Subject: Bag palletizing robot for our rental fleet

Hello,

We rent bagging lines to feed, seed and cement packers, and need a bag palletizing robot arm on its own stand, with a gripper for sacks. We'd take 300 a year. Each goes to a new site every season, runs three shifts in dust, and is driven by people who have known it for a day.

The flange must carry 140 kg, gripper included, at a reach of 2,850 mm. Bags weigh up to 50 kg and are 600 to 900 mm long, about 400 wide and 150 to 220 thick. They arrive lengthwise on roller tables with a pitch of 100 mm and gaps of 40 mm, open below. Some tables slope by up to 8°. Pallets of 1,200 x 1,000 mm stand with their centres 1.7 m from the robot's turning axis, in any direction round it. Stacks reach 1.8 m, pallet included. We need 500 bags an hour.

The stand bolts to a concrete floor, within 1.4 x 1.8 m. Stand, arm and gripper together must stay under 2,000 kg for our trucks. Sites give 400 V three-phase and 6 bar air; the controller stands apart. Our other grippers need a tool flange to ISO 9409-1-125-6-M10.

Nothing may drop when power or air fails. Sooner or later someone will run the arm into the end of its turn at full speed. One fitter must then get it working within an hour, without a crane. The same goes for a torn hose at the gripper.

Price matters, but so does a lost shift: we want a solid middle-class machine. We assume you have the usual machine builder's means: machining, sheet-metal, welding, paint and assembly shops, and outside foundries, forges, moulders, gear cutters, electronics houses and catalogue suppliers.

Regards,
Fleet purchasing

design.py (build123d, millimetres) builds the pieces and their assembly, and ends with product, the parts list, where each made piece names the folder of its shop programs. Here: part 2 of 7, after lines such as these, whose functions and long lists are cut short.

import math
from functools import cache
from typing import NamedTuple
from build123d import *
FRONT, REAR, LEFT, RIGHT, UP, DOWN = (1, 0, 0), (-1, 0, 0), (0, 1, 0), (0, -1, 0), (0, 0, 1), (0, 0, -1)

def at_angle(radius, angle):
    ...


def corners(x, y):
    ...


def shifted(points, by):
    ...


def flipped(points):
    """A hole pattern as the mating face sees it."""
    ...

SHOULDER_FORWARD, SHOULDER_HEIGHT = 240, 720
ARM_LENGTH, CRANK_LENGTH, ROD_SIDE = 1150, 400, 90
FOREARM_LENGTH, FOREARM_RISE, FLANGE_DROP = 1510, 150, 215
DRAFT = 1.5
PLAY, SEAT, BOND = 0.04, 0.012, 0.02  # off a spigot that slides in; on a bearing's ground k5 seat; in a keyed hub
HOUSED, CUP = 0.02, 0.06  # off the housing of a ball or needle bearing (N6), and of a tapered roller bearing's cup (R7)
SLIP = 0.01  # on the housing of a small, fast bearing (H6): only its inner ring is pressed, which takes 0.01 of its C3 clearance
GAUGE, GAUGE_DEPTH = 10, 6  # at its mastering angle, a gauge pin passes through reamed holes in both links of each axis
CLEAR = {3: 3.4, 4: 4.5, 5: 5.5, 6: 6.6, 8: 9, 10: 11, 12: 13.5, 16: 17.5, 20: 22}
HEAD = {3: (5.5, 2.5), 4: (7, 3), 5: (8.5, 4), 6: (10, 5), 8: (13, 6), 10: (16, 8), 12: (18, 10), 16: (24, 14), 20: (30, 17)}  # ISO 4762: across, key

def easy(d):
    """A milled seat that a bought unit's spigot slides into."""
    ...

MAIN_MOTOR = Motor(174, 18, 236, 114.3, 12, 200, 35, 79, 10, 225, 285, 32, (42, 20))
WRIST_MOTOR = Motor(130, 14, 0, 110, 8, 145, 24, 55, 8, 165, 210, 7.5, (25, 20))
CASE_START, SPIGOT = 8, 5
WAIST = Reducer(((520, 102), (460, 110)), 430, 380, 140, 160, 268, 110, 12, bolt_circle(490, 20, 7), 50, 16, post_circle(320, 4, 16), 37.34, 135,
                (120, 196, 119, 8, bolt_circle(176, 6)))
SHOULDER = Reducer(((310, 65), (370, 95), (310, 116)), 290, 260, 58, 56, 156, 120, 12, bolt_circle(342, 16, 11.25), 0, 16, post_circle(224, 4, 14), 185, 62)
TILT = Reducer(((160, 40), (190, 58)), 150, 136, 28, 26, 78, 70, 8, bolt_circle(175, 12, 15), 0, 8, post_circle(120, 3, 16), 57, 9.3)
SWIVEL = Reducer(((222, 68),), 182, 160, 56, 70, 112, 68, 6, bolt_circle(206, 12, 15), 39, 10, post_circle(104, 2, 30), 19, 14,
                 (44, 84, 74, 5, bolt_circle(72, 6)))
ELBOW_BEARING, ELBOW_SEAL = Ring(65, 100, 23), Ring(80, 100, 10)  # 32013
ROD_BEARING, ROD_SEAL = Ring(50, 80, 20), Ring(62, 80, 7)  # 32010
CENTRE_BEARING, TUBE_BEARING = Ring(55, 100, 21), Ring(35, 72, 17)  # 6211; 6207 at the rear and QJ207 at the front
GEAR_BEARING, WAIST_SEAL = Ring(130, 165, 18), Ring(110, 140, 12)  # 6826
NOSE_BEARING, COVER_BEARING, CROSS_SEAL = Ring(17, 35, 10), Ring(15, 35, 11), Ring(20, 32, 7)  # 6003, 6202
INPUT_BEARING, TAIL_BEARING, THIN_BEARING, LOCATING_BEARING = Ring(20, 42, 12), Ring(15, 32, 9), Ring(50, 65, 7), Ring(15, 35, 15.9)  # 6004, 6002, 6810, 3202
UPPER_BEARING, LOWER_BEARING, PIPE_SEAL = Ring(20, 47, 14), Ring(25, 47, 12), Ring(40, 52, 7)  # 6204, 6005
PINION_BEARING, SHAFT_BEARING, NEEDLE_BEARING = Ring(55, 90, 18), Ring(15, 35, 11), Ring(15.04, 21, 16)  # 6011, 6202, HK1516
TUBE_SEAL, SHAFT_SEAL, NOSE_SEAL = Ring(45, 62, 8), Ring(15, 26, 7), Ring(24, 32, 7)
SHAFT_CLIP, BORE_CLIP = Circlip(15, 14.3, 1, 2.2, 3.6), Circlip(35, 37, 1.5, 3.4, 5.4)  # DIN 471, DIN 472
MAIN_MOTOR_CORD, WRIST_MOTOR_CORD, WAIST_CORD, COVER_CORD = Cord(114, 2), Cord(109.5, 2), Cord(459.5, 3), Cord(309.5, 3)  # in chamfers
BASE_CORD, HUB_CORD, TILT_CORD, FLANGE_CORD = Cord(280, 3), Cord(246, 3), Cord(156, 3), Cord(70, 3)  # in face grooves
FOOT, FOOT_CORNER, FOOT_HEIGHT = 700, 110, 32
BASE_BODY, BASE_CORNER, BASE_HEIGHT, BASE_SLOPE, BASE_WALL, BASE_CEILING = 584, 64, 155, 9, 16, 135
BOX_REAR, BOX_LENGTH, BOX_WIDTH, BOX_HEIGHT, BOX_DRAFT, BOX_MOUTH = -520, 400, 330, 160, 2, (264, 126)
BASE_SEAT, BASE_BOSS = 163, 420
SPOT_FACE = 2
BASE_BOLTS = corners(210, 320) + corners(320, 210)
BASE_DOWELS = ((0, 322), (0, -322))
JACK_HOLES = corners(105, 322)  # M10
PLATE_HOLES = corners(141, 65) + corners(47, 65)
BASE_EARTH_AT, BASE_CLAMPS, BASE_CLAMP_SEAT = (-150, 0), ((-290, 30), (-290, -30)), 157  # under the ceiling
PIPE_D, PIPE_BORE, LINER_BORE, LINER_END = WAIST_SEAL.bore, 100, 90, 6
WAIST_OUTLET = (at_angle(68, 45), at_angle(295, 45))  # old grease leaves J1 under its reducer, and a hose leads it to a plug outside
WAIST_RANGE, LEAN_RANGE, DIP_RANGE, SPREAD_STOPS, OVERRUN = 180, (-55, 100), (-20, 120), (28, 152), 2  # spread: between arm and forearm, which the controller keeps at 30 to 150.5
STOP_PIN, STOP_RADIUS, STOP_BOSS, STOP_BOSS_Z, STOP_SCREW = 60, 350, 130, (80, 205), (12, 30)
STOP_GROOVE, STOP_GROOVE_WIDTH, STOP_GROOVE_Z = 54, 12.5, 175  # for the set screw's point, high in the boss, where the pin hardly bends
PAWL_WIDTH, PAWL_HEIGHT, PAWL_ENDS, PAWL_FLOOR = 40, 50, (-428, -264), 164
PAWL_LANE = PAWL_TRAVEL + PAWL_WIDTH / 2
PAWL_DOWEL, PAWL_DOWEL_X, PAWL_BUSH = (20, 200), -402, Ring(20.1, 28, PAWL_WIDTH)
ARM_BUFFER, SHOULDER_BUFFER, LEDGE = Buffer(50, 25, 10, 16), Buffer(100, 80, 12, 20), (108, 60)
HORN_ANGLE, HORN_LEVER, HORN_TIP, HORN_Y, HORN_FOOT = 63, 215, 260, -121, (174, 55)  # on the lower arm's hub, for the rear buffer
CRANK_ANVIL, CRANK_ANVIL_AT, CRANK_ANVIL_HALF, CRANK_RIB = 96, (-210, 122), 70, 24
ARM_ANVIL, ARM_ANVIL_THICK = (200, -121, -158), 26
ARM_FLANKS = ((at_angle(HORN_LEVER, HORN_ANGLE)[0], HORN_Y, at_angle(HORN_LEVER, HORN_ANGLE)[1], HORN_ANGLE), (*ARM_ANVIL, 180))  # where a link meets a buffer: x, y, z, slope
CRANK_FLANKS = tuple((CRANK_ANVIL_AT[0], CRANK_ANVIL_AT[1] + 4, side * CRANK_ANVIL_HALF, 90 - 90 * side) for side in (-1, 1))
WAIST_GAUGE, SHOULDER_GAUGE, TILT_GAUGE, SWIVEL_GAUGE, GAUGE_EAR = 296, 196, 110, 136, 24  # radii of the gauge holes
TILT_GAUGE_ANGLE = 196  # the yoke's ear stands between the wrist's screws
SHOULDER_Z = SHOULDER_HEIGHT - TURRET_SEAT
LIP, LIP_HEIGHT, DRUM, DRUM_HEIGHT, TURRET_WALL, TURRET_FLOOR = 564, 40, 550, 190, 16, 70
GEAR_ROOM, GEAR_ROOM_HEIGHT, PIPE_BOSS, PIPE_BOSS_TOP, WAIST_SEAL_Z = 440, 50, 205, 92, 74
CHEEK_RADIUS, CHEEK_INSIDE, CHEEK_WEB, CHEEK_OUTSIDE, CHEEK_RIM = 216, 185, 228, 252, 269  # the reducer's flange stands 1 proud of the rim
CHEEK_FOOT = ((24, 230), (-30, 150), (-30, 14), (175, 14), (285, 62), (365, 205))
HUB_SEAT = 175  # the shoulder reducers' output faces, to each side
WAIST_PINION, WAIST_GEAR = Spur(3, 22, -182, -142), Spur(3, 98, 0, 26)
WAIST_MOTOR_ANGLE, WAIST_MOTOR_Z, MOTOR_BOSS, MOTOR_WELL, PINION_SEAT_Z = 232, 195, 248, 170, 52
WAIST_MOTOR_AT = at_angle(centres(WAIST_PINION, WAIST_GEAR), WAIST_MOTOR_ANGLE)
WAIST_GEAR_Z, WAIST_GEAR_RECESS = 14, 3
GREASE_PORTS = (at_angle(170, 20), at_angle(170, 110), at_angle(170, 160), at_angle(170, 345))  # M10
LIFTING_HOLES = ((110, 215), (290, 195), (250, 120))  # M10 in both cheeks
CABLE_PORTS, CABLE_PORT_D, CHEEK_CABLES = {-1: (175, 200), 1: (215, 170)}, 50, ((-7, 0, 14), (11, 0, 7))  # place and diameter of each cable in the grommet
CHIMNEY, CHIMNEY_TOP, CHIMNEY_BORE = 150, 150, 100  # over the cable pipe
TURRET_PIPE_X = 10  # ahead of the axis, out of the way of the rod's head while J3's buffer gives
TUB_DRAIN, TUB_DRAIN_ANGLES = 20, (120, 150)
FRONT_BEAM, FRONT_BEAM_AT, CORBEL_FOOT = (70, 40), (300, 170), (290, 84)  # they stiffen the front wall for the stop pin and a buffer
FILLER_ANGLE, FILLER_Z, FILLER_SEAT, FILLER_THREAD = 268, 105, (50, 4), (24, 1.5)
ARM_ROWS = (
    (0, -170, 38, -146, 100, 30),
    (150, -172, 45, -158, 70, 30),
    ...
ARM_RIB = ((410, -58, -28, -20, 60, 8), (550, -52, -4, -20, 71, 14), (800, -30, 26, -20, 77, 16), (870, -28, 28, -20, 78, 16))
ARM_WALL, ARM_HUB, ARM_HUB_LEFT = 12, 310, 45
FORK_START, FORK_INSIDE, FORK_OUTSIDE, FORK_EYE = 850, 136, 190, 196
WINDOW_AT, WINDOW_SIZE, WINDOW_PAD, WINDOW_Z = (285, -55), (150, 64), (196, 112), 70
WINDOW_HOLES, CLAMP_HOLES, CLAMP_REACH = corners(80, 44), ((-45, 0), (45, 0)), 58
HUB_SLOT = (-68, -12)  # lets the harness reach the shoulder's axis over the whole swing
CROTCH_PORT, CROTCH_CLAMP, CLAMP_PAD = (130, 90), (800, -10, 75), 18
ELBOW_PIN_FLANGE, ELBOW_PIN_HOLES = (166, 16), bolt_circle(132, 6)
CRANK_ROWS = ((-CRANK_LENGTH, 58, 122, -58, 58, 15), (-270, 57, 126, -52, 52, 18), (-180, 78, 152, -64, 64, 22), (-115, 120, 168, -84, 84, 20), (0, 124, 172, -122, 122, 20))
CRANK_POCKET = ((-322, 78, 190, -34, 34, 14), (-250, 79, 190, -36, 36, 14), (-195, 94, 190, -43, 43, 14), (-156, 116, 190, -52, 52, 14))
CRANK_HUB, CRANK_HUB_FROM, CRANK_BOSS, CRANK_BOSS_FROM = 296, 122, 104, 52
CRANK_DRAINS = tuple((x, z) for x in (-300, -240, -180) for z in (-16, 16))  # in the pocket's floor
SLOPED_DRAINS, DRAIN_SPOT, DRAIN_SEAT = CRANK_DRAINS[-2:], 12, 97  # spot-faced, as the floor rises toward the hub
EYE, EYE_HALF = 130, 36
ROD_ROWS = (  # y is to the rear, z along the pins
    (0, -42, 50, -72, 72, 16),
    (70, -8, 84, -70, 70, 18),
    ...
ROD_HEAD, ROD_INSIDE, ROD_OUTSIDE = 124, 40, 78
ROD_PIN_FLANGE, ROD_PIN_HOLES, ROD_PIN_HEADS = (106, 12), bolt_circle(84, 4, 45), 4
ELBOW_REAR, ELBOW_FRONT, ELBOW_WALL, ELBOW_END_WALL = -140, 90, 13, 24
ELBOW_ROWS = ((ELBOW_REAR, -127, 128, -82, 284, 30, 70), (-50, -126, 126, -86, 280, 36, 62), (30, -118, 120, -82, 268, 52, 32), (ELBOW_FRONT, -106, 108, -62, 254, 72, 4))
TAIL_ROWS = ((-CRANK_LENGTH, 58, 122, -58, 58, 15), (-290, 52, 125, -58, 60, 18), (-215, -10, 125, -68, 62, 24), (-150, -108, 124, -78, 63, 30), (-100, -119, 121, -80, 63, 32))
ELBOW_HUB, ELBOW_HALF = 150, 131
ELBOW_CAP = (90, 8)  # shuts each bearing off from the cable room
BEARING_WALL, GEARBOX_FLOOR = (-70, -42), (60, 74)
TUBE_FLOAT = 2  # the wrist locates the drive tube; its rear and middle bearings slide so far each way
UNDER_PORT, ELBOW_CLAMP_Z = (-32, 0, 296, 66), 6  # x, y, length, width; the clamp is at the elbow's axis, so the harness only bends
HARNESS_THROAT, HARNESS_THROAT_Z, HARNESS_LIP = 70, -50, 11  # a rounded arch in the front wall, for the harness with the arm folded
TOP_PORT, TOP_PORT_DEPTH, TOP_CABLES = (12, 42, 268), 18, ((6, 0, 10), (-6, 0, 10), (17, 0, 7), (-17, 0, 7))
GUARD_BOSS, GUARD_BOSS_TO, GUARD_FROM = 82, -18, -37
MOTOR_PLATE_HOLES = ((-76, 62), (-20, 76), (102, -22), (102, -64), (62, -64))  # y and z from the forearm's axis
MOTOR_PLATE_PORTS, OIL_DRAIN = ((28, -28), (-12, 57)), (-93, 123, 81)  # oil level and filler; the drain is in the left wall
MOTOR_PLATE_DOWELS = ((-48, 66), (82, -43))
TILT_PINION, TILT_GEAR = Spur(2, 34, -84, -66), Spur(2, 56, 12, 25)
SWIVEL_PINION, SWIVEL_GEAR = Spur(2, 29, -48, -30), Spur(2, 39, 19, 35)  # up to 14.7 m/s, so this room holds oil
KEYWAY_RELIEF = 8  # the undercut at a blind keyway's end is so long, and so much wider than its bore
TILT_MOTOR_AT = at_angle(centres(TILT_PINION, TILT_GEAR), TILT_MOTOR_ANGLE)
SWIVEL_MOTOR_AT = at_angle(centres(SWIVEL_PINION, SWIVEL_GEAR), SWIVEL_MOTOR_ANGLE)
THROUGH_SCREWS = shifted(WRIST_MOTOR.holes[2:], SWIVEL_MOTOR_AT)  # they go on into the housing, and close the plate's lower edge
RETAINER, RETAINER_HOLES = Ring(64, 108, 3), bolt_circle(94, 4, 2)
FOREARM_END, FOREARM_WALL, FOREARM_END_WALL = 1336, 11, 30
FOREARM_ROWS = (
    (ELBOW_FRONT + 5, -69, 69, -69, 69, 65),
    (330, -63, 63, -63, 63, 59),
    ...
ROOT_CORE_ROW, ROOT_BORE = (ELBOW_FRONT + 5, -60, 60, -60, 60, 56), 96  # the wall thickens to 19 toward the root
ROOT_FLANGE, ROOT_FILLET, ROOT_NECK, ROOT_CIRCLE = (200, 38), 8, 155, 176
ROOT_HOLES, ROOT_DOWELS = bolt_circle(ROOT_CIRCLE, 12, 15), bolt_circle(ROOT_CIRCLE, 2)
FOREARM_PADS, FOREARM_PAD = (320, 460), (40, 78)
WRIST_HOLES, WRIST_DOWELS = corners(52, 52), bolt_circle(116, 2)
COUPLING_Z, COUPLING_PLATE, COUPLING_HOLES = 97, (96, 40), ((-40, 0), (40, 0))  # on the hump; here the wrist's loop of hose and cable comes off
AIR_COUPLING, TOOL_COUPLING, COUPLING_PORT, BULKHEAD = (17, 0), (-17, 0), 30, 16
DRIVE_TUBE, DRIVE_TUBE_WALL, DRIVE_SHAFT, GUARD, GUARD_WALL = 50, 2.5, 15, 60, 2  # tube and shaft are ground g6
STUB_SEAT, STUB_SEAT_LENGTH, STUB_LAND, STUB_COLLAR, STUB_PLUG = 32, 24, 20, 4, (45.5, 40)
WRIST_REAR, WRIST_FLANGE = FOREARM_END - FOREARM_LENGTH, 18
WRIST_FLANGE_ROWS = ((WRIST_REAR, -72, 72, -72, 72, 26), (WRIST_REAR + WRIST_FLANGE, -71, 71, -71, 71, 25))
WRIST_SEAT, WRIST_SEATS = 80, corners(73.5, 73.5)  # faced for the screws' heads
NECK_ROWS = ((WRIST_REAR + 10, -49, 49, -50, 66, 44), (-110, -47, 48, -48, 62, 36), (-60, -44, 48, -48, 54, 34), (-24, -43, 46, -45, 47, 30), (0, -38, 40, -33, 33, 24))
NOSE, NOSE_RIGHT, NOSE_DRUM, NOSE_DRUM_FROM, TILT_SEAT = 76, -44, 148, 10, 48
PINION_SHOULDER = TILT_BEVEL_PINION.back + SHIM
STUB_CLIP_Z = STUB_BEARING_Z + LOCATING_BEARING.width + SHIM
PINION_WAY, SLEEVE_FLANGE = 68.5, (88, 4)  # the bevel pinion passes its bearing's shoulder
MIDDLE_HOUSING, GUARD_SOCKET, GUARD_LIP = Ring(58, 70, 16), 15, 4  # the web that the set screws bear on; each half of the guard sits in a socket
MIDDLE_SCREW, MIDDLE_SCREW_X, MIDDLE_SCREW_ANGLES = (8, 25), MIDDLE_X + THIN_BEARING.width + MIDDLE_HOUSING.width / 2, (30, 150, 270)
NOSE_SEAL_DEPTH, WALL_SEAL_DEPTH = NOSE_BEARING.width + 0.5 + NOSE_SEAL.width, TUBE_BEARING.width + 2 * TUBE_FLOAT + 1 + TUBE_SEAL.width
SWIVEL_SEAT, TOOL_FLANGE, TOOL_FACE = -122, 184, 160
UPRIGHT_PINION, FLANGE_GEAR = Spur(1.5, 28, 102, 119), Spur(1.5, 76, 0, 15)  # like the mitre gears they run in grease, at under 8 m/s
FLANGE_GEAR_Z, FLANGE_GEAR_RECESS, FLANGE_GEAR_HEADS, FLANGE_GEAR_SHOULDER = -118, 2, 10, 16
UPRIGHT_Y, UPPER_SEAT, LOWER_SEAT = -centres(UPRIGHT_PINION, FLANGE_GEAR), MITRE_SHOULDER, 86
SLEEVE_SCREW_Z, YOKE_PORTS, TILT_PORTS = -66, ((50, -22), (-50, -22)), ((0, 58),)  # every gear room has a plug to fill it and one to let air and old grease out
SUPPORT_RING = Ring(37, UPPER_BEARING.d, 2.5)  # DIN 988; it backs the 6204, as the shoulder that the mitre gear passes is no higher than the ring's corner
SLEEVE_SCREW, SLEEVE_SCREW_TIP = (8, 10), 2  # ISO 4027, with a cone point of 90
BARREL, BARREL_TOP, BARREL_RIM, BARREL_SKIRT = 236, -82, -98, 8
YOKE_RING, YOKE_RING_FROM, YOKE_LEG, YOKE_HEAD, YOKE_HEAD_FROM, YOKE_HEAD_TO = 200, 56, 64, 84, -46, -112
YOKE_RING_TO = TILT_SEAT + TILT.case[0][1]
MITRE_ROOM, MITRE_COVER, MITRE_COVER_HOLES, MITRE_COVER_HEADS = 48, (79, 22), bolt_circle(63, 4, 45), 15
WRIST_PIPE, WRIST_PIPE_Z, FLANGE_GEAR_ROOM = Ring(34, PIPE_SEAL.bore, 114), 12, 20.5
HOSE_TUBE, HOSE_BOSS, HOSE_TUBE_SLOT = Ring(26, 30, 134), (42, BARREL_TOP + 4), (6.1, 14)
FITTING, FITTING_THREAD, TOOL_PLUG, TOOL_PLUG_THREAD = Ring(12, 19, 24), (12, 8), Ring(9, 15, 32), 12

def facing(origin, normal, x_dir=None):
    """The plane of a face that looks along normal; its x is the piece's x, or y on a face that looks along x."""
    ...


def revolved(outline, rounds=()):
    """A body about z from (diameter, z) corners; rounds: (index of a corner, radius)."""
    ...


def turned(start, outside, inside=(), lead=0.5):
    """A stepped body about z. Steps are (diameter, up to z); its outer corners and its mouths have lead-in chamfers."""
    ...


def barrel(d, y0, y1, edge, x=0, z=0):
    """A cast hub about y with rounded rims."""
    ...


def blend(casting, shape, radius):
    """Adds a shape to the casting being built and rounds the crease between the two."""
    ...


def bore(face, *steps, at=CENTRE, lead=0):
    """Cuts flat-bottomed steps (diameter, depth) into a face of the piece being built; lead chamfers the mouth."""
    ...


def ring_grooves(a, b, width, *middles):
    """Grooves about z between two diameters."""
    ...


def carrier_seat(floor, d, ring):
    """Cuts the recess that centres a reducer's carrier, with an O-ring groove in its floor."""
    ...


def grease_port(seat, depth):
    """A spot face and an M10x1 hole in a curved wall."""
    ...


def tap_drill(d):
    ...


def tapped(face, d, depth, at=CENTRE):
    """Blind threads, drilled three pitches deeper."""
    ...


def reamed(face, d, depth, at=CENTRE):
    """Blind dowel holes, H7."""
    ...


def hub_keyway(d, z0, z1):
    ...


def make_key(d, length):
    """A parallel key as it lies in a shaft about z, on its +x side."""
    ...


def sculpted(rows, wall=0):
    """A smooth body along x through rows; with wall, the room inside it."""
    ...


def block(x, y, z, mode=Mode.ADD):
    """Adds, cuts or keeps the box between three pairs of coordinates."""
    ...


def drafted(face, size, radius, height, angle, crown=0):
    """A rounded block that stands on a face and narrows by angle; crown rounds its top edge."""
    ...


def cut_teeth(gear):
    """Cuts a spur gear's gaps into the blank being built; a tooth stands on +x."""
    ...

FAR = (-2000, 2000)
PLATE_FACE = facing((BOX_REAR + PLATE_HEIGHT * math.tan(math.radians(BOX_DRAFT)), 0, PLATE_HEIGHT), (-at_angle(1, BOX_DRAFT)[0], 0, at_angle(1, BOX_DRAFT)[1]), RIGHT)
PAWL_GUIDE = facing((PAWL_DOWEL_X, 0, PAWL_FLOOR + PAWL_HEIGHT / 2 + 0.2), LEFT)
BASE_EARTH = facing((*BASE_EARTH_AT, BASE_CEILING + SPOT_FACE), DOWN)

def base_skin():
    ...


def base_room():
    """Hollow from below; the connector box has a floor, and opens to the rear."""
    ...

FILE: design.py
def make_base():
    with BuildPart() as base:
        add(base_skin())
        add(base_room(), mode=Mode.SUBTRACT)
        carrier_seat(Plane.XY.offset(BASE_SEAT), easy(WAIST.carrier), BASE_CORD)
        bore(Plane.XY.offset(BASE_SEAT), (PIPE_D, BASE_SEAT), lead=1)
        bore(facing((0, 0, BASE_CEILING), DOWN), (28, SPOT_FACE), (CLEAR[WAIST.carrier_screw], 40), at=WAIST.carrier_holes)
        foot = Plane.XY.offset(FOOT_HEIGHT)
        bore(foot, (40, SPOT_FACE), (CLEAR[20], FOOT_HEIGHT), at=BASE_BOLTS)
        bore(foot, (16, FOOT_HEIGHT), at=BASE_DOWELS)
        bore(foot, (10, FOOT_HEIGHT), at=JACK_HOLES)
        tapped(PLATE_FACE, 6, 12, PLATE_HOLES)
        block((BOX_REAR, -BASE_BOSS / 2 - 20), (-PAWL_LANE, PAWL_LANE), (PAWL_FLOOR, FAR[1]), Mode.SUBTRACT)
        bore(PAWL_GUIDE.offset(BOX_WIDTH / 2), (PAWL_DOWEL[0], BOX_WIDTH))
        reamed(Plane.XY.offset(PAWL_FLOOR), GAUGE, 2 * GAUGE_DEPTH, [(-WAIST_GAUGE, 0)])
        bore(Plane.XY.offset(PAWL_FLOOR), (16, PAWL_FLOOR - BASE_CLAMP_SEAT), (CLEAR[6], 35), at=BASE_CLAMPS)
        bore(facing((0, 0, BASE_CEILING), DOWN), (22, SPOT_FACE), (FITTING_THREAD[0], 35), at=flipped(WAIST_OUTLET))
        bore(Plane.XY.offset(BASE_SEAT), (22, SPOT_FACE), at=WAIST_OUTLET[1:])
        bore(BASE_EARTH.offset(SPOT_FACE), (44, SPOT_FACE))
        tapped(BASE_EARTH, 6, 13)
    return base.part


def cheek_face(side, y):
    """A plane square to the shoulder axis that looks outward; side is 1 on the left, -1 on the right."""
    return facing((SHOULDER_FORWARD, side * y, SHOULDER_Z), (0, side, 0))


def cheek_outline(inset=0):
    with BuildSketch(Plane.XZ) as outline:
        with BuildLine():
            front, top, rear = shifted([at_angle(CHEEK_RADIUS, a) for a in (-22, 90, 180)], (SHOULDER_FORWARD, SHOULDER_Z))
            FilletPolyline(rear, *CHEEK_FOOT, front, radius=45)
            ThreePointArc(front, top, rear)
        make_face()
        if inset:
            offset(amount=-inset)
    return outline.sketch


def motor_boss():
    top = WAIST_MOTOR_Z
    return Pos(*WAIST_MOTOR_AT) * revolved([(0, 20), (MOTOR_BOSS - 70, 20), (MOTOR_BOSS, 60), (MOTOR_BOSS, top), (0, top)], [(2, 20), (3, 4)])


def buffer_seat(turn, x, y, z, slope):
    """The ledge's face for the buffer that a link meets when it has turned so far about the shoulder."""
    return Plane(Pos(SHOULDER_FORWARD, 0, SHOULDER_Z) * Rot(0, turn, 0) * Pos(x, y, z) * Rot(0, 180 - slope, 0) * Pos(0, 0, -SHOULDER_BUFFER.height))


def overrun(limits):
    return limits[0] - OVERRUN, limits[1] + OVERRUN


LEDGES = [buffer_seat(lean - 90, *flank) for lean, flank in zip(overrun(LEAN_RANGE), ARM_FLANKS)] + [buffer_seat(dip, *flank) for dip, flank in zip(overrun(DIP_RANGE), CRANK_FLANKS)]


def side_view(seat, *points):
    """Points along and over a buffer's seat, as x and z of the turret."""
    return [(p.X, p.Z) for p in (seat.from_local_coords((x, 0, z)) for x, z in points)]


def slab(outline, y0, y1, radius, taper=0):
    """A rounded outline of x and z that runs from y0 to y1."""
    with BuildPart() as body:
        with BuildSketch(Plane.XZ.offset(-y0)) as side:
            Polygon(*outline, align=None)
            fillet(side.vertices(), radius)
        extrude(amount=y0 - y1, taper=taper)
    return body.part


@cache
def stop_seats():
    """What carries the stops: three ledges on the cheeks, of which the last needs an ear, and a corbel, a beam and the pin's boss on the front wall"""
    half, depth = LEDGE[0] / 2, LEDGE[1]
    back, forward, low, high = LEDGES
    shelf = [(-half, 0), (half, 0), (half, -depth), (-half, -depth)]
    seats = [slab(side_view(seat, *shelf), seat.origin.Y - math.copysign(half - 2, root), root, 4) for seat, root in ((back, -CHEEK_WEB - 8), (low, CHEEK_WEB + 8), (high, CHEEK_INSIDE + 8))]
    seats[-1] -= cheek_face(1, 0) * revolved([(0, 0), (720, 0), (720, 96), (500, 68), (0, 68)])  # the lower arm swings past this one
    lobe = side_view(high, (half + 6, 8), (-30, 100), (-190, -45), (-half, -depth - 6), (half + 6, -depth - 6))
    corbel = [*side_view(forward, (-half - 8, 0), (half, 0), (half, -22)), CORBEL_FOOT]
    seats += [slab(lobe, CHEEK_INSIDE, CHEEK_WEB + 10, 12, DRAFT), slab(corbel, forward.origin.Y + half - 2, forward.origin.Y - half + 2, 4)]
    seats.append(slab(shifted(corners(FRONT_BEAM[0] / 2, FRONT_BEAM[1] / 2), FRONT_BEAM_AT), -CHEEK_WEB - 8, CHEEK_WEB + 8, 16))
    bottom, top = STOP_BOSS_Z
    return [*seats, Pos(STOP_RADIUS, 0) * revolved([(0, bottom), (STOP_BOSS, bottom), (STOP_BOSS, top), (0, top)], [(1, 8), (2, 8)])]


def ear(d, z0, z1):
    """A cast ear round the z axis, whose root lies toward -x."""
    with BuildPart() as lug:
        with BuildSketch(Plane.XY.offset(z0)) as outline:
            Polygon((d / 2 / math.sin(math.radians(20)), 0), (-d, 0.9 * d), (-d, -0.9 * d), align=None)
            fillet(outline.vertices().sort_by(Axis.X)[-1], d / 2)
        extrude(amount=z1 - z0)
    return lug.part


@cache
def turret_skin():
    """Drum and cheeks as one block."""
    with BuildPart() as turret:
        extrude(cheek_outline(), CHEEK_OUTSIDE, both=True, taper=1)
        fillet([edge for edge in turret.edges() if abs(edge.center().Y) > CHEEK_OUTSIDE - 1], 12)
        add(revolved([(0, 0), (LIP, 0), (LIP, LIP_HEIGHT - 4), (DRUM, LIP_HEIGHT), (DRUM, DRUM_HEIGHT), (0, DRUM_HEIGHT)], [(2, 3), (4, 8)]))
        for side in (1, -1):
            rim = 2 * CHEEK_RADIUS - 36
            blend(turret, cheek_face(side, CHEEK_RIM) * revolved([(0, -30), (rim + 12, -30), (rim, 0), (0, 0)], [(2, 4)]), 5)
        add([motor_boss(), *stop_seats()])
        add(Rot(0, 0, 180) * Pos(WAIST_GAUGE, 0) * ear(GAUGE_EAR, 5, LIP_HEIGHT - 8))
    return turret.part


@cache
def turret_tub():
    """The open room in the drum and between the cheeks."""
    with BuildPart() as room:
        extrude(cheek_outline(TURRET_WALL + 6), CHEEK_WEB, both=True)
        for side in (1, -1):
            add(cheek_face(side, CHEEK_INSIDE) * turned(0, [(2 * CHEEK_RADIUS - 24, 90)], lead=0), mode=Mode.SUBTRACT)
        block(FAR, (-CHEEK_INSIDE, CHEEK_INSIDE), (DRUM_HEIGHT + 12, FAR[1]))
    with BuildPart() as tub:
        with BuildSketch(Plane.XY.offset(TURRET_FLOOR)):
            Circle(DRUM / 2 - TURRET_WALL)
            with Locations((CHEEK_FOOT[1][0], CHEEK_WEB + 50), (WAIST_MOTOR_AT[0], -CHEEK_WEB - 50)):
                Rectangle(DRUM, 100, align=(Align.MIN, Align.CENTER), mode=Mode.SUBTRACT)
        extrude(amount=DRUM_HEIGHT + 12 - TURRET_FLOOR)
        add(room.part)
        block(FAR, FAR, (FAR[0], TURRET_FLOOR), Mode.SUBTRACT)
        add(drafted(LEDGES[1], (SHOULDER_BUFFER.d + 50,) * 2, 50, SHOULDER_BUFFER.height, -10))  # a notch in the front wall, in which the buffer bulges
        add([motor_boss(), *stop_seats()], mode=Mode.SUBTRACT)
        boss = [(0, 60), (PIPE_BOSS + 20, 60), (PIPE_BOSS - 20, PIPE_BOSS_TOP), (CHIMNEY + 6, PIPE_BOSS_TOP + 4), (CHIMNEY - 6, CHIMNEY_TOP), (0, CHIMNEY_TOP)]
        add(revolved(boss, [(3, 6), (4, 10)]), mode=Mode.SUBTRACT)
    return tub.part


@cache
def gear_room():
    """Under the turret's floor, for the centre gear, with a well for the motor's pinion"""
    with BuildPart() as room:
        add(revolved([(0, -10), (GEAR_ROOM, -10), (GEAR_ROOM, GEAR_ROOM_HEIGHT), (0, GEAR_ROOM_HEIGHT)], [(2, 3)]))
        top = WAIST_MOTOR_Z - 28
        cored, seat = PINION_BEARING.d - 6, WAIST_MOTOR_Z + WAIST_PINION.end + PINION_BEARING.width
        well = [(0, 8), (cored + 12, 8), (cored + 12, PINION_SEAT_Z), (cored, PINION_SEAT_Z), (cored, seat), (cored + 16, seat + 8), (MOTOR_WELL, seat + 12), (MOTOR_WELL, top), (0, top)]
        add(Pos(*WAIST_MOTOR_AT) * revolved(well, [(6, 10), (7, 10)]))
    return room.part


FILLER_FACE = Plane((*shifted([at_angle(MOTOR_BOSS / 2, FILLER_ANGLE)], WAIST_MOTOR_AT)[0], FILLER_Z), UP, (*at_angle(1, FILLER_ANGLE), 0))
DRAIN_FACES = [Plane((*at_angle(DRUM / 2, angle), TURRET_FLOOR + TUB_DRAIN / 2 + 0.5), UP, (*at_angle(1, angle), 0)) for angle in TUB_DRAIN_ANGLES]
STOP_SCREW_SEAT = facing((STOP_RADIUS + STOP_GROOVE / 2 + STOP_SCREW[1], 0, STOP_GROOVE_Z), FRONT)


def make_turret():
    (pilot, shoulder), (flange, _), _ = SHOULDER.case
    underside = facing((0, 0, 0), DOWN)
    with BuildPart() as turret:
        add(turret_skin())
        add([turret_tub(), gear_room()], mode=Mode.SUBTRACT)
        # Waist: reducer pilot and screws, centre gear bearing, pipe seal, motor seat
        bore(underside, (easy(WAIST.case[1][0]), 9), lead=WAIST_CORD.lead)
        tapped(underside, WAIST.case_screw, 22, [(x, -y) for x, y in WAIST.case_holes])
        bore(underside.offset(-GEAR_ROOM_HEIGHT), (easy(GEAR_BEARING.d), GEAR_BEARING.width + 0.5), (GEAR_BEARING.d - 12, WAIST_SEAL_Z - GEAR_ROOM_HEIGHT - 2), lead=1)
        bore(underside.offset(2 - WAIST_SEAL_Z), (WAIST_SEAL.d, WAIST_SEAL.width + 2), (PIPE_D + 14, 38), lead=1)
        bore(Plane.XY.offset(CHIMNEY_TOP), (CHIMNEY_BORE, 45), at=[(TURRET_PIPE_X, 0)])
        for face in DRAIN_FACES:
            bore(face, (TUB_DRAIN, 2 * TURRET_WALL))
        motor_seat = facing((*WAIST_MOTOR_AT, WAIST_MOTOR_Z), UP)
        bore(motor_seat, (easy(MAIN_MOTOR.spigot), 30), lead=MAIN_MOTOR_CORD.lead)
        bore(motor_seat, (PINION_BEARING.d + PLAY, WAIST_MOTOR_Z - PINION_SEAT_Z))
        tapped(motor_seat, MAIN_MOTOR.screw, 20, MAIN_MOTOR.holes)
        bore(Plane.XY.offset(TURRET_FLOOR), (10, 25), at=GREASE_PORTS)
        bore(FILLER_FACE, FILLER_SEAT, (FILLER_THREAD[0], 45))
        # Stops and gauge hole
        bore(underside.offset(-STOP_BOSS_Z[0]), (STOP_PIN, STOP_BOSS_Z[1]), at=[(STOP_RADIUS, 0)], lead=2)
        bore(STOP_SCREW_SEAT.offset(10), (STOP_SCREW[0], STOP_BOSS / 2))
        bore(underside, (GAUGE, LIP_HEIGHT), at=[(-WAIST_GAUGE, 0)])
        for seat in LEDGES:
            tapped(seat, SHOULDER_BUFFER.stud, SHOULDER_BUFFER.stud_length + 3)
        # Shoulder: both reducers go in from outside; their H7 seats are ground in line, in one holding
        for side, gauge in ((1, (-SHOULDER_GAUGE, 0)), (-1, (0, SHOULDER_GAUGE))):
            bore(cheek_face(side, CHEEK_RIM), (GAUGE + 3, 16), (GAUGE, CHEEK_RIM - CHEEK_INSIDE), at=[gauge])
            seat = cheek_face(side, HUB_SEAT + shoulder)
            bore(cheek_face(side, CHEEK_RIM), (flange + 2, CHEEK_RIM - HUB_SEAT - shoulder))
            bore(seat, (pilot, 60), lead=1)
            tapped(seat, SHOULDER.case_screw, 24, SHOULDER.case_holes)
            web = facing((0, side * CHEEK_OUTSIDE, 0), (0, side, 0))
            tapped(web, 10, 15, [(x, -side * z) for x, z in LIFTING_HOLES])
            bore(web, (CABLE_PORT_D, 40), at=[(CABLE_PORTS[side][0], -side * CABLE_PORTS[side][1])], lead=1)
    return turret.part


def spread_seat(x, spread):
    """The boss on the arm's back for the buffer that a head of the rod meets, at that angle between arm and forearm"""
    along, off = at_angle(CRANK_LENGTH, spread)
    return facing((round(x + along), ROD_SIDE - (ROD_INSIDE + ROD_OUTSIDE) / 2, math.ceil(off - ROD_HEAD / 2) - ARM_BUFFER.height), UP)


ARM_BOSSES = [spread_seat(x, spread) for x, spread in zip((0, ARM_LENGTH), SPREAD_STOPS)]


def arm_horn():
    tip = at_angle(HORN_TIP, HORN_ANGLE)
    with BuildPart() as horn:
        add(slab([(0, 0), tip, at_angle(HORN_TIP, HORN_ANGLE - 6), HORN_FOOT], -2 * HUB_SEAT, 0, 6))
        add(drafted(facing((tip[0], HORN_Y, 0), UP), (HORN_TIP, LEDGE[0] - 4), 6, HORN_TIP, DRAFT), mode=Mode.INTERSECT)
    return horn.part


@cache
def lower_arm_skin():
    with BuildPart() as arm:
        add(sculpted(ARM_ROWS))
        blend(arm, barrel(ARM_HUB, -HUB_SEAT - SPIGOT, ARM_HUB_LEFT, 12), 15)
        blend(arm, barrel(FORK_EYE, -FORK_OUTSIDE, FORK_OUTSIDE, 10, x=ARM_LENGTH), 15)
        blend(arm, drafted(facing((*WINDOW_AT, WINDOW_Z - 25), UP), [size + 14 for size in WINDOW_PAD], 20, 25, 15), 8)
        add([sculpted(ARM_RIB), arm_horn()])
        add([boss * revolved([(0, -55), (ARM_BUFFER.d + 5, -55), (ARM_BUFFER.d + 1, 0), (0, 0)]) for boss in ARM_BOSSES])
        with BuildSketch():
            with Locations((FORK_START, 0)):
                RectangleRounded(600, 2 * FORK_INSIDE, 55, align=(Align.MIN, Align.CENTER))
        extrude(amount=170, both=True, taper=-DRAFT, mode=Mode.SUBTRACT)
    return arm.part


@cache
def lower_arm_room():
    """The hollow from hub to fork, with the cable window on its back and the cable port in the fork."""
    inside = -HUB_SEAT + 40
    with BuildPart() as room:
        add(sculpted(ARM_ROWS, ARM_WALL))
        block((60, FORK_START - 18), FAR, FAR, Mode.INTERSECT)
        add(barrel(ARM_HUB - 20, -250, inside, 14), mode=Mode.SUBTRACT)
        add(barrel(ARM_HUB - 32, inside + 2, ARM_HUB_LEFT - 28, 14))
        add(sculpted([(x, *HUB_SLOT, -190, 190, 12) for x in (-ARM_HUB / 2 - 50, 28)]))
        width, height = CROTCH_PORT
        add(sculpted([(x, -width / 2, width / 2, -height / 2 - 10, height / 2 - 10, 25) for x in (FORK_START - 40, FORK_START + 70)]))
        add(facing(ARM_ANVIL, UP) * revolved([(0, 0), (SHOULDER_BUFFER.d + 70, 0), (SHOULDER_BUFFER.d + 20, ARM_ANVIL_THICK), (0, ARM_ANVIL_THICK)]), mode=Mode.SUBTRACT)
        add(facing(CROTCH_CLAMP, DOWN) * revolved([(0, 0), (40, 0), (24, CLAMP_PAD), (0, CLAMP_PAD)]), mode=Mode.SUBTRACT)
        add(drafted(facing((*WINDOW_AT, 20), UP), [size + 4 for size in WINDOW_SIZE], 30, WINDOW_Z + 20, 2))
    return room.part


def make_lower_arm():
    with BuildPart() as arm:
        add(lower_arm_skin())
        add(lower_arm_room(), mode=Mode.SUBTRACT)
        carrier_seat(facing((0, -HUB_SEAT, 0), RIGHT), SHOULDER.carrier, HUB_CORD)
        tapped(facing((0, -HUB_SEAT, 0), RIGHT), SHOULDER.carrier_screw, 28, SHOULDER.carrier_holes)
        bore(facing((0, ARM_HUB_LEFT, 0), LEFT), (CENTRE_BEARING.d - HOUSED, CENTRE_BEARING.width + 1), (CENTRE_BEARING.d - 10, 40), lead=1)
        for side in (1, -1):
            prong = facing((ARM_LENGTH, side * FORK_OUTSIDE, 0), (0, side, 0))
            bore(prong, (ELBOW_SEAL.bore, 60), lead=1)
            tapped(prong, 10, 22, ELBOW_PIN_HOLES)
        bore(facing((*WINDOW_AT, WINDOW_Z), UP), (6, 32), at=WINDOW_HOLES)
        bore(facing(CROTCH_CLAMP, UP).offset(2 * SPOT_FACE), (14, 2 * SPOT_FACE), (CLEAR[6], 30))
        bore(facing((SHOULDER_GAUGE, -HUB_SEAT, 0), RIGHT), (GAUGE, 30))
        for boss in ARM_BOSSES:
            tapped(boss, ARM_BUFFER.stud, ARM_BUFFER.stud_length + 3)
    return arm.part


def eye_seats():
    """Seats for two tapered roller bearings and their seals in the eye of the crank or the forearm's tail."""
    for side in (1, -1):
        face = facing((-CRANK_LENGTH, ROD_SIDE + side * EYE_HALF, 0), (0, side, 0))
        bore(face, (ROD_BEARING.d - CUP, ROD_SEAL.width + 1 + ROD_BEARING.width), (ROD_BEARING.d - 8, EYE_HALF), lead=1)


def eye():
    return barrel(EYE, ROD_SIDE - EYE_HALF, ROD_SIDE + EYE_HALF, 8, x=-CRANK_LENGTH)


@cache
def crank_skin():
    with BuildPart() as crank:
        add(sculpted(CRANK_ROWS))
        add(eye())
        top = HUB_SEAT + SPIGOT
        hub = [(0, CRANK_BOSS_FROM), (CRANK_BOSS, CRANK_BOSS_FROM), (CRANK_BOSS + 30, CRANK_HUB_FROM - 8), (CRANK_HUB, CRANK_HUB_FROM + 10), (CRANK_HUB, top), (0, top)]
        blend(crank, facing((0, 0, 0), LEFT) * revolved(hub, [(1, 6), (2, 15), (3, 10), (4, 6)]), 15)
        half = CRANK_ANVIL_HALF
        add(Pos(*CRANK_ANVIL_AT) * revolved([(0, -half), (CRANK_ANVIL, -half), (CRANK_ANVIL + 4, 0), (CRANK_ANVIL, half), (0, half)], [(1, 3), (3, 3)]))
    return crank.part


def crank_rooms():
    """A pocket in the arm's outer side, with a rib between the buffers' anvils, and a dish in the hub"""
    pilot, top = CENTRE_BEARING.bore - 10, HUB_SEAT + 60
    dish = [(0, 5), (pilot, 10), (pilot, 106), (80, 112), (160, 152), (170, top), (0, top + 10)]
    with BuildPart() as pocket:
        add(sculpted(CRANK_POCKET))
        x = -SHOULDER_GAUGE - GAUGE
        block((x - CRANK_RIB, x), (0, CRANK_ANVIL_AT[1] + 40), FAR, Mode.SUBTRACT)
    return [pocket.part, facing((0, 0, 0), LEFT) * revolved(dish, [(4, 15)])]


def make_crank():
    with BuildPart() as crank:
        add(crank_skin())
        add(crank_rooms(), mode=Mode.SUBTRACT)
        carrier_seat(facing((0, HUB_SEAT, 0), LEFT), SHOULDER.carrier, HUB_CORD)
        tapped(facing((0, HUB_SEAT, 0), LEFT), SHOULDER.carrier_screw, 28, SHOULDER.carrier_holes)
        bore(facing((0, CRANK_BOSS_FROM, 0), RIGHT), (CENTRE_BEARING.bore, 62), lead=1)
        bore(facing((0, HUB_SEAT, 0), LEFT), (CLEAR[6], HUB_SEAT), at=CRANK_DRAINS)
        bore(facing((0, HUB_SEAT, 0), LEFT), (DRAIN_SPOT, HUB_SEAT - DRAIN_SEAT), at=SLOPED_DRAINS)
        bore(facing((-SHOULDER_GAUGE, HUB_SEAT, 0), LEFT), (GAUGE, HUB_SEAT))
        eye_seats()
    return crank.part


@cache
def rod_skin():
    head = [(0, -ROD_OUTSIDE), (ROD_HEAD - 5, -ROD_OUTSIDE), (ROD_HEAD, 0), (ROD_HEAD - 5, ROD_OUTSIDE), (0, ROD_OUTSIDE)]
    with BuildPart() as rod:
        add(sculpted(ROD_ROWS))
        for x in (ARM_LENGTH, 0):
            blend(rod, Pos(x, 0) * Rot(0, 0, 180) * revolved(head, [(1, 5), (3, 5)]), 10)
    return rod.part


def rod_slots():
    """The gaps of both forks: room for the eye and for its arm over the whole swing."""
    reach = EYE / 2 + 8
    with BuildPart() as slots:
        with BuildSketch() as outline:
            Polygon((-reach - 20, -110), (200, -110), (200, -12), (0, reach + 8), (-reach - 20, reach + 8), align=None)
            fillet(outline.vertices(), 30)
        extrude(amount=ROD_INSIDE, both=True, taper=2)
        mirror(about=Plane.YZ.offset(ARM_LENGTH / 2))
    return slots.part


def make_drive_rod():
    with BuildPart() as rod:
        add(rod_skin())
        add(rod_slots(), mode=Mode.SUBTRACT)
        for x in (0, ARM_LENGTH):
            for side in (1, -1):
                bore(facing((x, 0, side * ROD_OUTSIDE), (0, 0, side)), (ROD_SEAL.bore, ROD_OUTSIDE), lead=1)
            tapped(facing((x, 0, ROD_OUTSIDE), UP), 8, 20, ROD_PIN_HOLES)
    return rod.part


def across_forearm(x, normal=FRONT):
    """A plane across the forearm's axis, in the elbow housing's frame."""
    return facing((x, 0, FOREARM_RISE), normal)

@cache
def elbow_skin():
    with BuildPart() as housing:
        add(sculpted(ELBOW_ROWS))
        blend(housing, sculpted(TAIL_ROWS), 4)
        add(barrel(ELBOW_HUB, -ELBOW_HALF, ELBOW_HALF, 3))
        blend(housing, eye(), 15)
        add(facing(TOP_PORT, UP) * revolved([(0, -30), (CABLE_PORT_D + 26, -30), (CABLE_PORT_D + 16, 0), (0, 0)], [(2, 3)]))
    return housing.part


@cache
def elbow_rooms():
    """The cable room, and the oil-filled gear room behind the bearing wall"""
    with BuildPart() as rooms:
        add(sculpted(ELBOW_ROWS, ELBOW_WALL))
        block((ELBOW_REAR + ELBOW_END_WALL, ELBOW_FRONT - ELBOW_END_WALL), FAR, FAR, Mode.INTERSECT)
        add(sculpted([(-328, 73, 107, -42, 42, 14), (-280, 66, 108, -44, 43, 14), (-235, 40, 108, -48, 44, 14), (-170, -45, 108, -56, 46, 18), (-105, -96, 108, -62, 48, 18)]))
        block(BEARING_WALL, FAR, (GEARBOX_FLOOR[0], FAR[1]), Mode.SUBTRACT)
        block((FAR[0], BEARING_WALL[1]), FAR, GEARBOX_FLOOR, Mode.SUBTRACT)
        funnel = [(0, -30), (GUARD_BOSS + 6, -30), (GUARD_BOSS, 0), (GUARD + 14, 0), (GUARD - 8, -11), (0, -11)]
        add(across_forearm(GUARD_BOSS_TO) * revolved(funnel, [(2, 3)]), mode=Mode.SUBTRACT)
        add(across_forearm(ELBOW_FRONT - ELBOW_END_WALL) * turned(-10, [(ROOT_FLANGE[0], 5)], [(ROOT_NECK, 5)], lead=3), mode=Mode.SUBTRACT)
        add([barrel(ELBOW_HUB - 20, *ends, 8) for ends in ((84, 150), (-150, -84))], mode=Mode.SUBTRACT)
        with BuildSketch(across_forearm(ELBOW_REAR - 10)):
            for at, gear in (((0, 0), TILT_GEAR), (TILT_MOTOR_AT, TILT_PINION), (SWIVEL_MOTOR_AT, SWIVEL_PINION)):
                with Locations(at):
                    Circle(gear.tip / 2 + 3)
        extrude(amount=ELBOW_END_WALL + 15)
        add(across_forearm(ELBOW_FRONT) * turned(-30, [(104, 10)], lead=0))
        add(drafted(facing((*UNDER_PORT[:2], -35), DOWN), UNDER_PORT[2:], 28, 100, 2))
        mouth = HARNESS_THROAT + ELBOW_END_WALL
        arch = [(0, -34), (mouth, -34), (mouth, -ELBOW_END_WALL), (HARNESS_THROAT, -ELBOW_END_WALL), (HARNESS_THROAT, 0), (mouth, 0), (mouth, 10), (0, 10)]
        add(facing((ELBOW_FRONT, 0, HARNESS_THROAT_Z), FRONT) * revolved(arch, [(3, HARNESS_LIP), (4, HARNESS_LIP)]))
        add(facing(TOP_PORT, UP) * revolved([(0, -50), (CABLE_PORT_D - 6, -50), (CABLE_PORT_D - 12, 30), (0, 30)]))
    return rooms.part


def make_elbow_housing():
    with BuildPart() as housing:
        add(elbow_skin())
        add(elbow_rooms(), mode=Mode.SUBTRACT)
        eye_seats()
        for side in (1, -1):
            face = facing((0, side * ELBOW_HALF, 0), (0, side, 0))
            bore(face, (ELBOW_BEARING.d - CUP, ELBOW_SEAL.width + 2 + ELBOW_BEARING.width), (ELBOW_CAP[0], 50), lead=1)
        tapped(across_forearm(ELBOW_FRONT), 10, ELBOW_END_WALL + 2, ROOT_HOLES)
        reamed(across_forearm(ELBOW_FRONT), 8, 13, ROOT_DOWELS)
        bore(facing((ELBOW_FRONT, 0, ELBOW_CLAMP_Z), FRONT), (CLEAR[6], ELBOW_END_WALL))
        bore(facing(TOP_PORT, UP), (CABLE_PORT_D, 40), lead=1)
        rear, wall = across_forearm(ELBOW_REAR, REAR), across_forearm(BEARING_WALL[0], REAR)
        tapped(rear, 8, 18, flipped(MOTOR_PLATE_HOLES + THROUGH_SCREWS))
        reamed(rear, 8, 13, flipped(MOTOR_PLATE_DOWELS))
        bore(wall, (TUBE_BEARING.d + PLAY, TUBE_BEARING.width + 2 * TUBE_FLOAT), (TUBE_SEAL.d, WALL_SEAL_DEPTH), (GUARD + 0.4, 55), lead=1)
        bore(wall, (5, 14), (tap_drill(5), 30), at=RETAINER_HOLES)
        grease_port(facing(OIL_DRAIN, LEFT), 15)
    return housing.part


@cache
def forearm_skin():
    """The screws' seat stands proud of the root's fillet, so that facing it leaves no notch."""
    d, thick = ROOT_FLANGE
    web = thick - SPOT_FACE - 1
    flange = [(0, 0), (d, 0), (d, thick), (ROOT_NECK + 10, thick), (ROOT_NECK + 4, web), (0, web)]
    with BuildPart() as forearm:
        add(sculpted(FOREARM_ROWS))
        blend(forearm, facing((ELBOW_FRONT, 0, 0), FRONT) * revolved(flange, [(4, 3)]), ROOT_FILLET)
        for x in FOREARM_PADS:
            blend(forearm, Pos(x, 0, FOREARM_PAD[1]) * revolved([(0, -30), (FOREARM_PAD[0] + 24, -30), (FOREARM_PAD[0], 0), (0, 0)], [(2, 5)]), 10)
    return forearm.part


@cache
def forearm_room():
    with BuildPart() as room:
        add(sculpted([ROOT_CORE_ROW, *FOREARM_ROWS[1:]], FOREARM_WALL))
        block((ELBOW_FRONT + 10, FOREARM_END - FOREARM_END_WALL), FAR, FAR, Mode.INTERSECT)
        add(facing((ELBOW_FRONT, 0, 0), FRONT) * revolved([(0, -90), (ROOT_BORE, -80), (ROOT_BORE, 20), (0, 20)]))
        add(facing((FOREARM_END, 0, 0), FRONT) * revolved([(0, -40), (80, -40), (80, 80), (0, 90)]))
    return room.part


MIDDLE_SEATS = [facing((MIDDLE_SCREW_X, 0, 0), (0, *at_angle(1, angle))).offset(MIDDLE_HOUSING.d / 2 + MIDDLE_SCREW[1]) for angle in MIDDLE_SCREW_ANGLES]


def make_forearm():
    root, end = facing((ELBOW_FRONT, 0, 0), REAR), facing((FOREARM_END, 0, 0), FRONT)
    with BuildPart() as forearm:
        add(forearm_skin())
        add(forearm_room(), mode=Mode.SUBTRACT)
        add(root.offset(SPOT_FACE - ROOT_FLANGE[1]) * turned(-5, [(ROOT_FLANGE[0] + 2, 0)], [(ROOT_NECK + 0.5, 0)], lead=0), mode=Mode.SUBTRACT)
        bore(root, (CLEAR[10], ROOT_FLANGE[1]), at=ROOT_HOLES)
        reamed(root, 8, 13, ROOT_DOWELS)
        tapped(end, 12, 22, WRIST_HOLES)
        reamed(end, 8, 13, WRIST_DOWELS)
        bore(end, (COUPLING_PORT, FOREARM_END_WALL + 1), at=shifted([AIR_COUPLING, TOOL_COUPLING], (0, COUPLING_Z)))
        tapped(end, 6, 14, shifted(COUPLING_HOLES, (0, COUPLING_Z)))
        for seat in MIDDLE_SEATS:
            bore(seat.offset(5), MIDDLE_SCREW)
        tapped(Plane.XY.offset(FOREARM_PAD[1]), 8, 14, [(x, 0) for x in FOREARM_PADS])  # for the user's equipment
    return forearm.part


@cache
def wrist_housing_casting():
    left = TILT_SEAT + SPIGOT - 1
    nose = [(0, NOSE_RIGHT), (NOSE, NOSE_RIGHT), (NOSE, NOSE_DRUM_FROM - 4), (NOSE_DRUM, NOSE_DRUM_FROM + 6), (NOSE_DRUM, left), (0, left)]
    with BuildPart() as housing:
        add(sculpted(WRIST_FLANGE_ROWS))
        add(sculpted(NECK_ROWS))
        blend(housing, facing((0, 0, 0), LEFT) * revolved(nose, [(1, 6), (2, 6), (3, 8)]), 3)
    return housing.part


def wrist_housing_room():
    return facing((WRIST_REAR, 0, 0), FRONT) * revolved([(0, -100), (77, -90), (77, 54), (62, 89), (62, 141), (0, 144)])


WRIST_PORTS = [facing((-YOKE_HEAD / 2 - 10, NOSE_RIGHT + 1.5, 0), RIGHT), facing((NOSE / 2 - 1.5, -12, 0), FRONT)]  # the side plug comes out past the yoke's head
HEAD_PORT = facing((0, UPRIGHT_Y, YOKE_HEAD / 2 - 1.5), UP)


def make_wrist_housing():
    rear, left = facing((WRIST_REAR, 0, 0), REAR), facing((0, TILT_SEAT, 0), LEFT)
    with BuildPart() as housing:
        add(wrist_housing_casting())
        add(wrist_housing_room(), mode=Mode.SUBTRACT)
        seat = (TUBE_BEARING.d + PLAY, -WRIST_REAR - PINION_SHOULDER)
        bore(rear, (SLEEVE_FLANGE[0] + 2, SLEEVE_FLANGE[1] + 1), seat, (PINION_WAY, -WRIST_REAR - 38), (MITRE_ROOM - 2, -WRIST_REAR - 6))
        bore(rear.offset(SPOT_FACE - WRIST_FLANGE), (WRIST_SEAT, 2 * SPOT_FACE), at=WRIST_SEATS)
        bore(rear, (CLEAR[12], WRIST_FLANGE), at=WRIST_HOLES)
        bore(rear, (8, 18), at=WRIST_DOWELS)
        bore(left.offset(SPIGOT - 1), (easy(TILT.carrier), SPIGOT - 1), lead=0.5)
        bore(left, (102, 28), (MITRE_ROOM, 73))
        tapped(left, TILT.carrier_screw, 16, TILT.carrier_holes)
        bore(facing((0, NOSE_RIGHT, 0), RIGHT), (NOSE_BEARING.d + SLIP, NOSE_BEARING.width), (NOSE_SEAL.d, NOSE_SEAL_DEPTH), (NOSE_SEAL.d - 3, 20), lead=0.5)
        reamed(left.offset(1), GAUGE, GAUGE_DEPTH, [(-TILT_GAUGE, 0)])
        for port in WRIST_PORTS:
            grease_port(port, 15)
    return housing.part


@cache
def yoke_casting():
    bottom = SWIVEL_SEAT - BARREL_SKIRT
    with BuildPart() as yoke:
        add(revolved([(0, bottom), (BARREL, bottom), (BARREL, BARREL_RIM), (150, BARREL_TOP), (0, BARREL_TOP)], [(2, 8), (3, 30)]))
        # The ring that carries the tilt reducer stands on a web
        with BuildSketch(Plane.XZ.offset(-YOKE_RING_TO)):
            Circle(YOKE_RING / 2)
            Polygon(at_angle(YOKE_RING / 2, 200), (-72, BARREL_RIM - 8), (72, BARREL_RIM - 8), at_angle(YOKE_RING / 2, -20), align=None)
        extrude(amount=YOKE_RING_TO - YOKE_RING_FROM)
        add(facing((0, 0, 0), LEFT).location * Rot(0, 0, TILT_GAUGE_ANGLE) * Pos(TILT_GAUGE, 0) * ear(GAUGE_EAR, YOKE_RING_FROM, YOKE_RING_TO))
        add(facing((0, SWIVEL_GAUGE, 0), UP, LEFT) * ear(GAUGE_EAR, bottom + 4, BARREL_RIM - 8))
        # The leg holds the upright shaft, its head the mitre pair
        leg = [(0, -YOKE_LEG / 2, YOKE_LEG / 2, -34, 34, 18), (-BARREL_RIM + 6, -YOKE_LEG / 2 + 1, YOKE_LEG / 2, -50, 50, 28)]
        blend(yoke, Plane((0, UPRIGHT_Y - 1, 0), DOWN, FRONT) * sculpted(leg), 6)
        blend(yoke, barrel(YOKE_HEAD, YOKE_HEAD_TO, YOKE_HEAD_FROM, 2), 6)
        add(revolved([(0, BARREL_TOP), (HOSE_BOSS[0] + 4, BARREL_TOP), HOSE_BOSS, (0, HOSE_BOSS[1])]))
    return yoke.part


def make_wrist_yoke():
    ring, head, seat = facing((0, YOKE_RING_TO, 0), LEFT), facing((0, YOKE_HEAD_TO, 0), RIGHT), facing((0, 0, SWIVEL_SEAT), DOWN)
    wall = YOKE_HEAD_FROM - YOKE_HEAD_TO
    with BuildPart() as yoke:
        add(yoke_casting())
        bore(ring.offset(32), (TILT.case[1][0] + 3, 32))
        bore(ring, (easy(TILT.case[0][0]), YOKE_RING_TO - YOKE_RING_FROM), lead=0.5)
        tapped(ring, TILT.case_screw, 16, TILT.case_holes)
        bore(head, (MITRE_ROOM, wall - CROSS_SEAL.width - 2), (CROSS_SEAL.d, wall - 2), (CROSS_SEAL.bore + 4, wall), lead=0.5)
        tapped(head, 6, 12, MITRE_COVER_HOLES)
        bore(seat.offset(BARREL_SKIRT), (easy(SWIVEL.case[0][0]), BARREL_SKIRT), lead=0.5)
        bore(seat, (FLANGE_GEAR.tip + 6, FLANGE_GEAR_ROOM))
        bore(seat.offset(-FLANGE_GEAR_ROOM), (THIN_BEARING.d + SLIP, THIN_BEARING.width), lead=1)
        bore(seat.offset(-FLANGE_GEAR_ROOM - THIN_BEARING.width), (PIPE_SEAL.d, PIPE_SEAL.width), lead=0.5)
        bore(seat, (UPPER_BEARING.d + SLIP, -SWIVEL_SEAT - UPPER_SEAT + SUPPORT_RING.width), (45, -SWIVEL_SEAT - 6), at=[(0, -UPRIGHT_Y)])
        bore(head, (SLEEVE_SCREW[0], 14), at=[(0, SLEEVE_SCREW_Z)])
        bore(Plane.XY.offset(BARREL_TOP), (10, 21), at=YOKE_PORTS)
        grease_port(HEAD_PORT, 20)
        bore(ring, (GAUGE, YOKE_RING_TO - YOKE_RING_FROM), at=[at_angle(TILT_GAUGE, TILT_GAUGE_ANGLE)])
        bore(Plane.XY.offset(BARREL_RIM), (GAUGE, 40), at=[(0, SWIVEL_GAUGE)])
        tapped(seat, SWIVEL.case_screw, 13, SWIVEL.case_holes)
        bore(Plane.XY.offset(HOSE_BOSS[1]), (HOSE_TUBE.d, 15), lead=0.5)
    return yoke.part


# ================================================================ Gears, shafts, pins and covers
SINK_10 = 10.5  # depth of an M10 head's counterbore
WAIST_BOLT_SEAT, INPUT_BOLT_SEAT, TILT_BOLT_SEAT, SWIVEL_BOLT_SEAT = -120, -95, -74, -62  # from the motor's flange


def motor_pinion(motor, gear, start, outside, bolt_seat):
    """A pinion that a key and a draw bolt hold on its motor's shaft"""
    head_room = [(HEAD[motor.draw_bolt][0] + 2, bolt_seat)] if bolt_seat > start else []
    with BuildPart() as pinion:
        add(turned(start, outside, [*head_room, (CLEAR[motor.draw_bolt], -motor.shaft_length), (motor.shaft, motor.keyway[1])]))
        add(ring_grooves(motor.shaft, motor.shaft + KEYWAY_RELIEF, KEYWAY_RELIEF, KEYWAY_RELIEF / 2 - motor.shaft_length), mode=Mode.SUBTRACT)
        hub_keyway(motor.shaft, *motor.keyway)
        if gear:
            cut_teeth(gear)
    return pinion.part


def make_waist_pinion():
    """Its own bearing, just over the teeth, takes the mesh's side load off the motor's shaft."""
    gear, bearing = WAIST_PINION, PINION_BEARING
    outside = [(gear.tip, gear.end), (bearing.bore + SEAT, gear.end + bearing.width), (bearing.bore - 1, MAIN_MOTOR.keyway[1])]
    return motor_pinion(MAIN_MOTOR, gear, gear.start, outside, WAIST_BOLT_SEAT)


def make_tilt_pinion():
    gear = TILT_PINION
    return motor_pinion(WRIST_MOTOR, gear, gear.start, [(gear.tip, gear.end), (42, WRIST_MOTOR.keyway[1])], TILT_BOLT_SEAT)


def make_swivel_pinion():
    gear = SWIVEL_PINION
    return motor_pinion(WRIST_MOTOR, gear, SWIVEL_BOLT_SEAT, [(42, gear.start), (gear.tip, gear.end), (42, WRIST_MOTOR.keyway[1])], SWIVEL_BOLT_SEAT)


def ring_gear(reducer, gear, hub, recess, *head_room):
    """A gear that is screwed to a hollow reducer's input"""
    hollow, flange, _, screw, holes = reducer.hollow
    with BuildPart() as wheel:
        add(turned(0, [(gear.tip, gear.end), *hub], [(flange, recess), (hollow, hub[-1][1] if hub else gear.end)]))
        cut_teeth(gear)
        bore(Plane.XY.offset(gear.end), *head_room, (CLEAR[screw], gear.end), at=holes)
    return wheel.part


def make_waist_gear():
    shoulder = GEAR_ROOM_HEIGHT - WAIST_GEAR_Z
    hub = [(GEAR_BEARING.bore + 10, shoulder), (GEAR_BEARING.bore + SEAT, shoulder + GEAR_BEARING.width)]
    return ring_gear(WAIST, WAIST_GEAR, hub, WAIST_GEAR_RECESS)


def make_flange_gear():
    """Its hub runs in the yoke, and the reducer's input under it in the carrier."""
    hub = [(THIN_BEARING.bore + 4, FLANGE_GEAR_SHOULDER), (THIN_BEARING.bore + SEAT, FLANGE_GEAR_SHOULDER + THIN_BEARING.width)]
    return ring_gear(SWIVEL, FLANGE_GEAR, hub, FLANGE_GEAR_RECESS, (10, FLANGE_GEAR.end - FLANGE_GEAR_HEADS))


def keyed_gear(gear, hub, shaft, play=0):
    with BuildPart() as wheel:
        add(turned(0, [(hub, gear.start), (gear.tip, gear.end)], [(shaft + play, gear.end)]))
        hub_keyway(shaft, 0, gear.end)
        cut_teeth(gear)
    return wheel.part


def make_tilt_gear():
    return keyed_gear(TILT_GEAR, 44, STUB_SEAT)


def make_swivel_gear():
    return keyed_gear(SWIVEL_GEAR, 28, DRIVE_SHAFT, BOND)


def keyseats(d, length, *places):
    with Locations(*[(0, 0, z) for z in places]):
        add(make_key(d, length), mode=Mode.SUBTRACT)


STUB_GROOVE = STUB_CLIP_Z + BORE_CLIP.thick - BORE_CLIP.width / 2
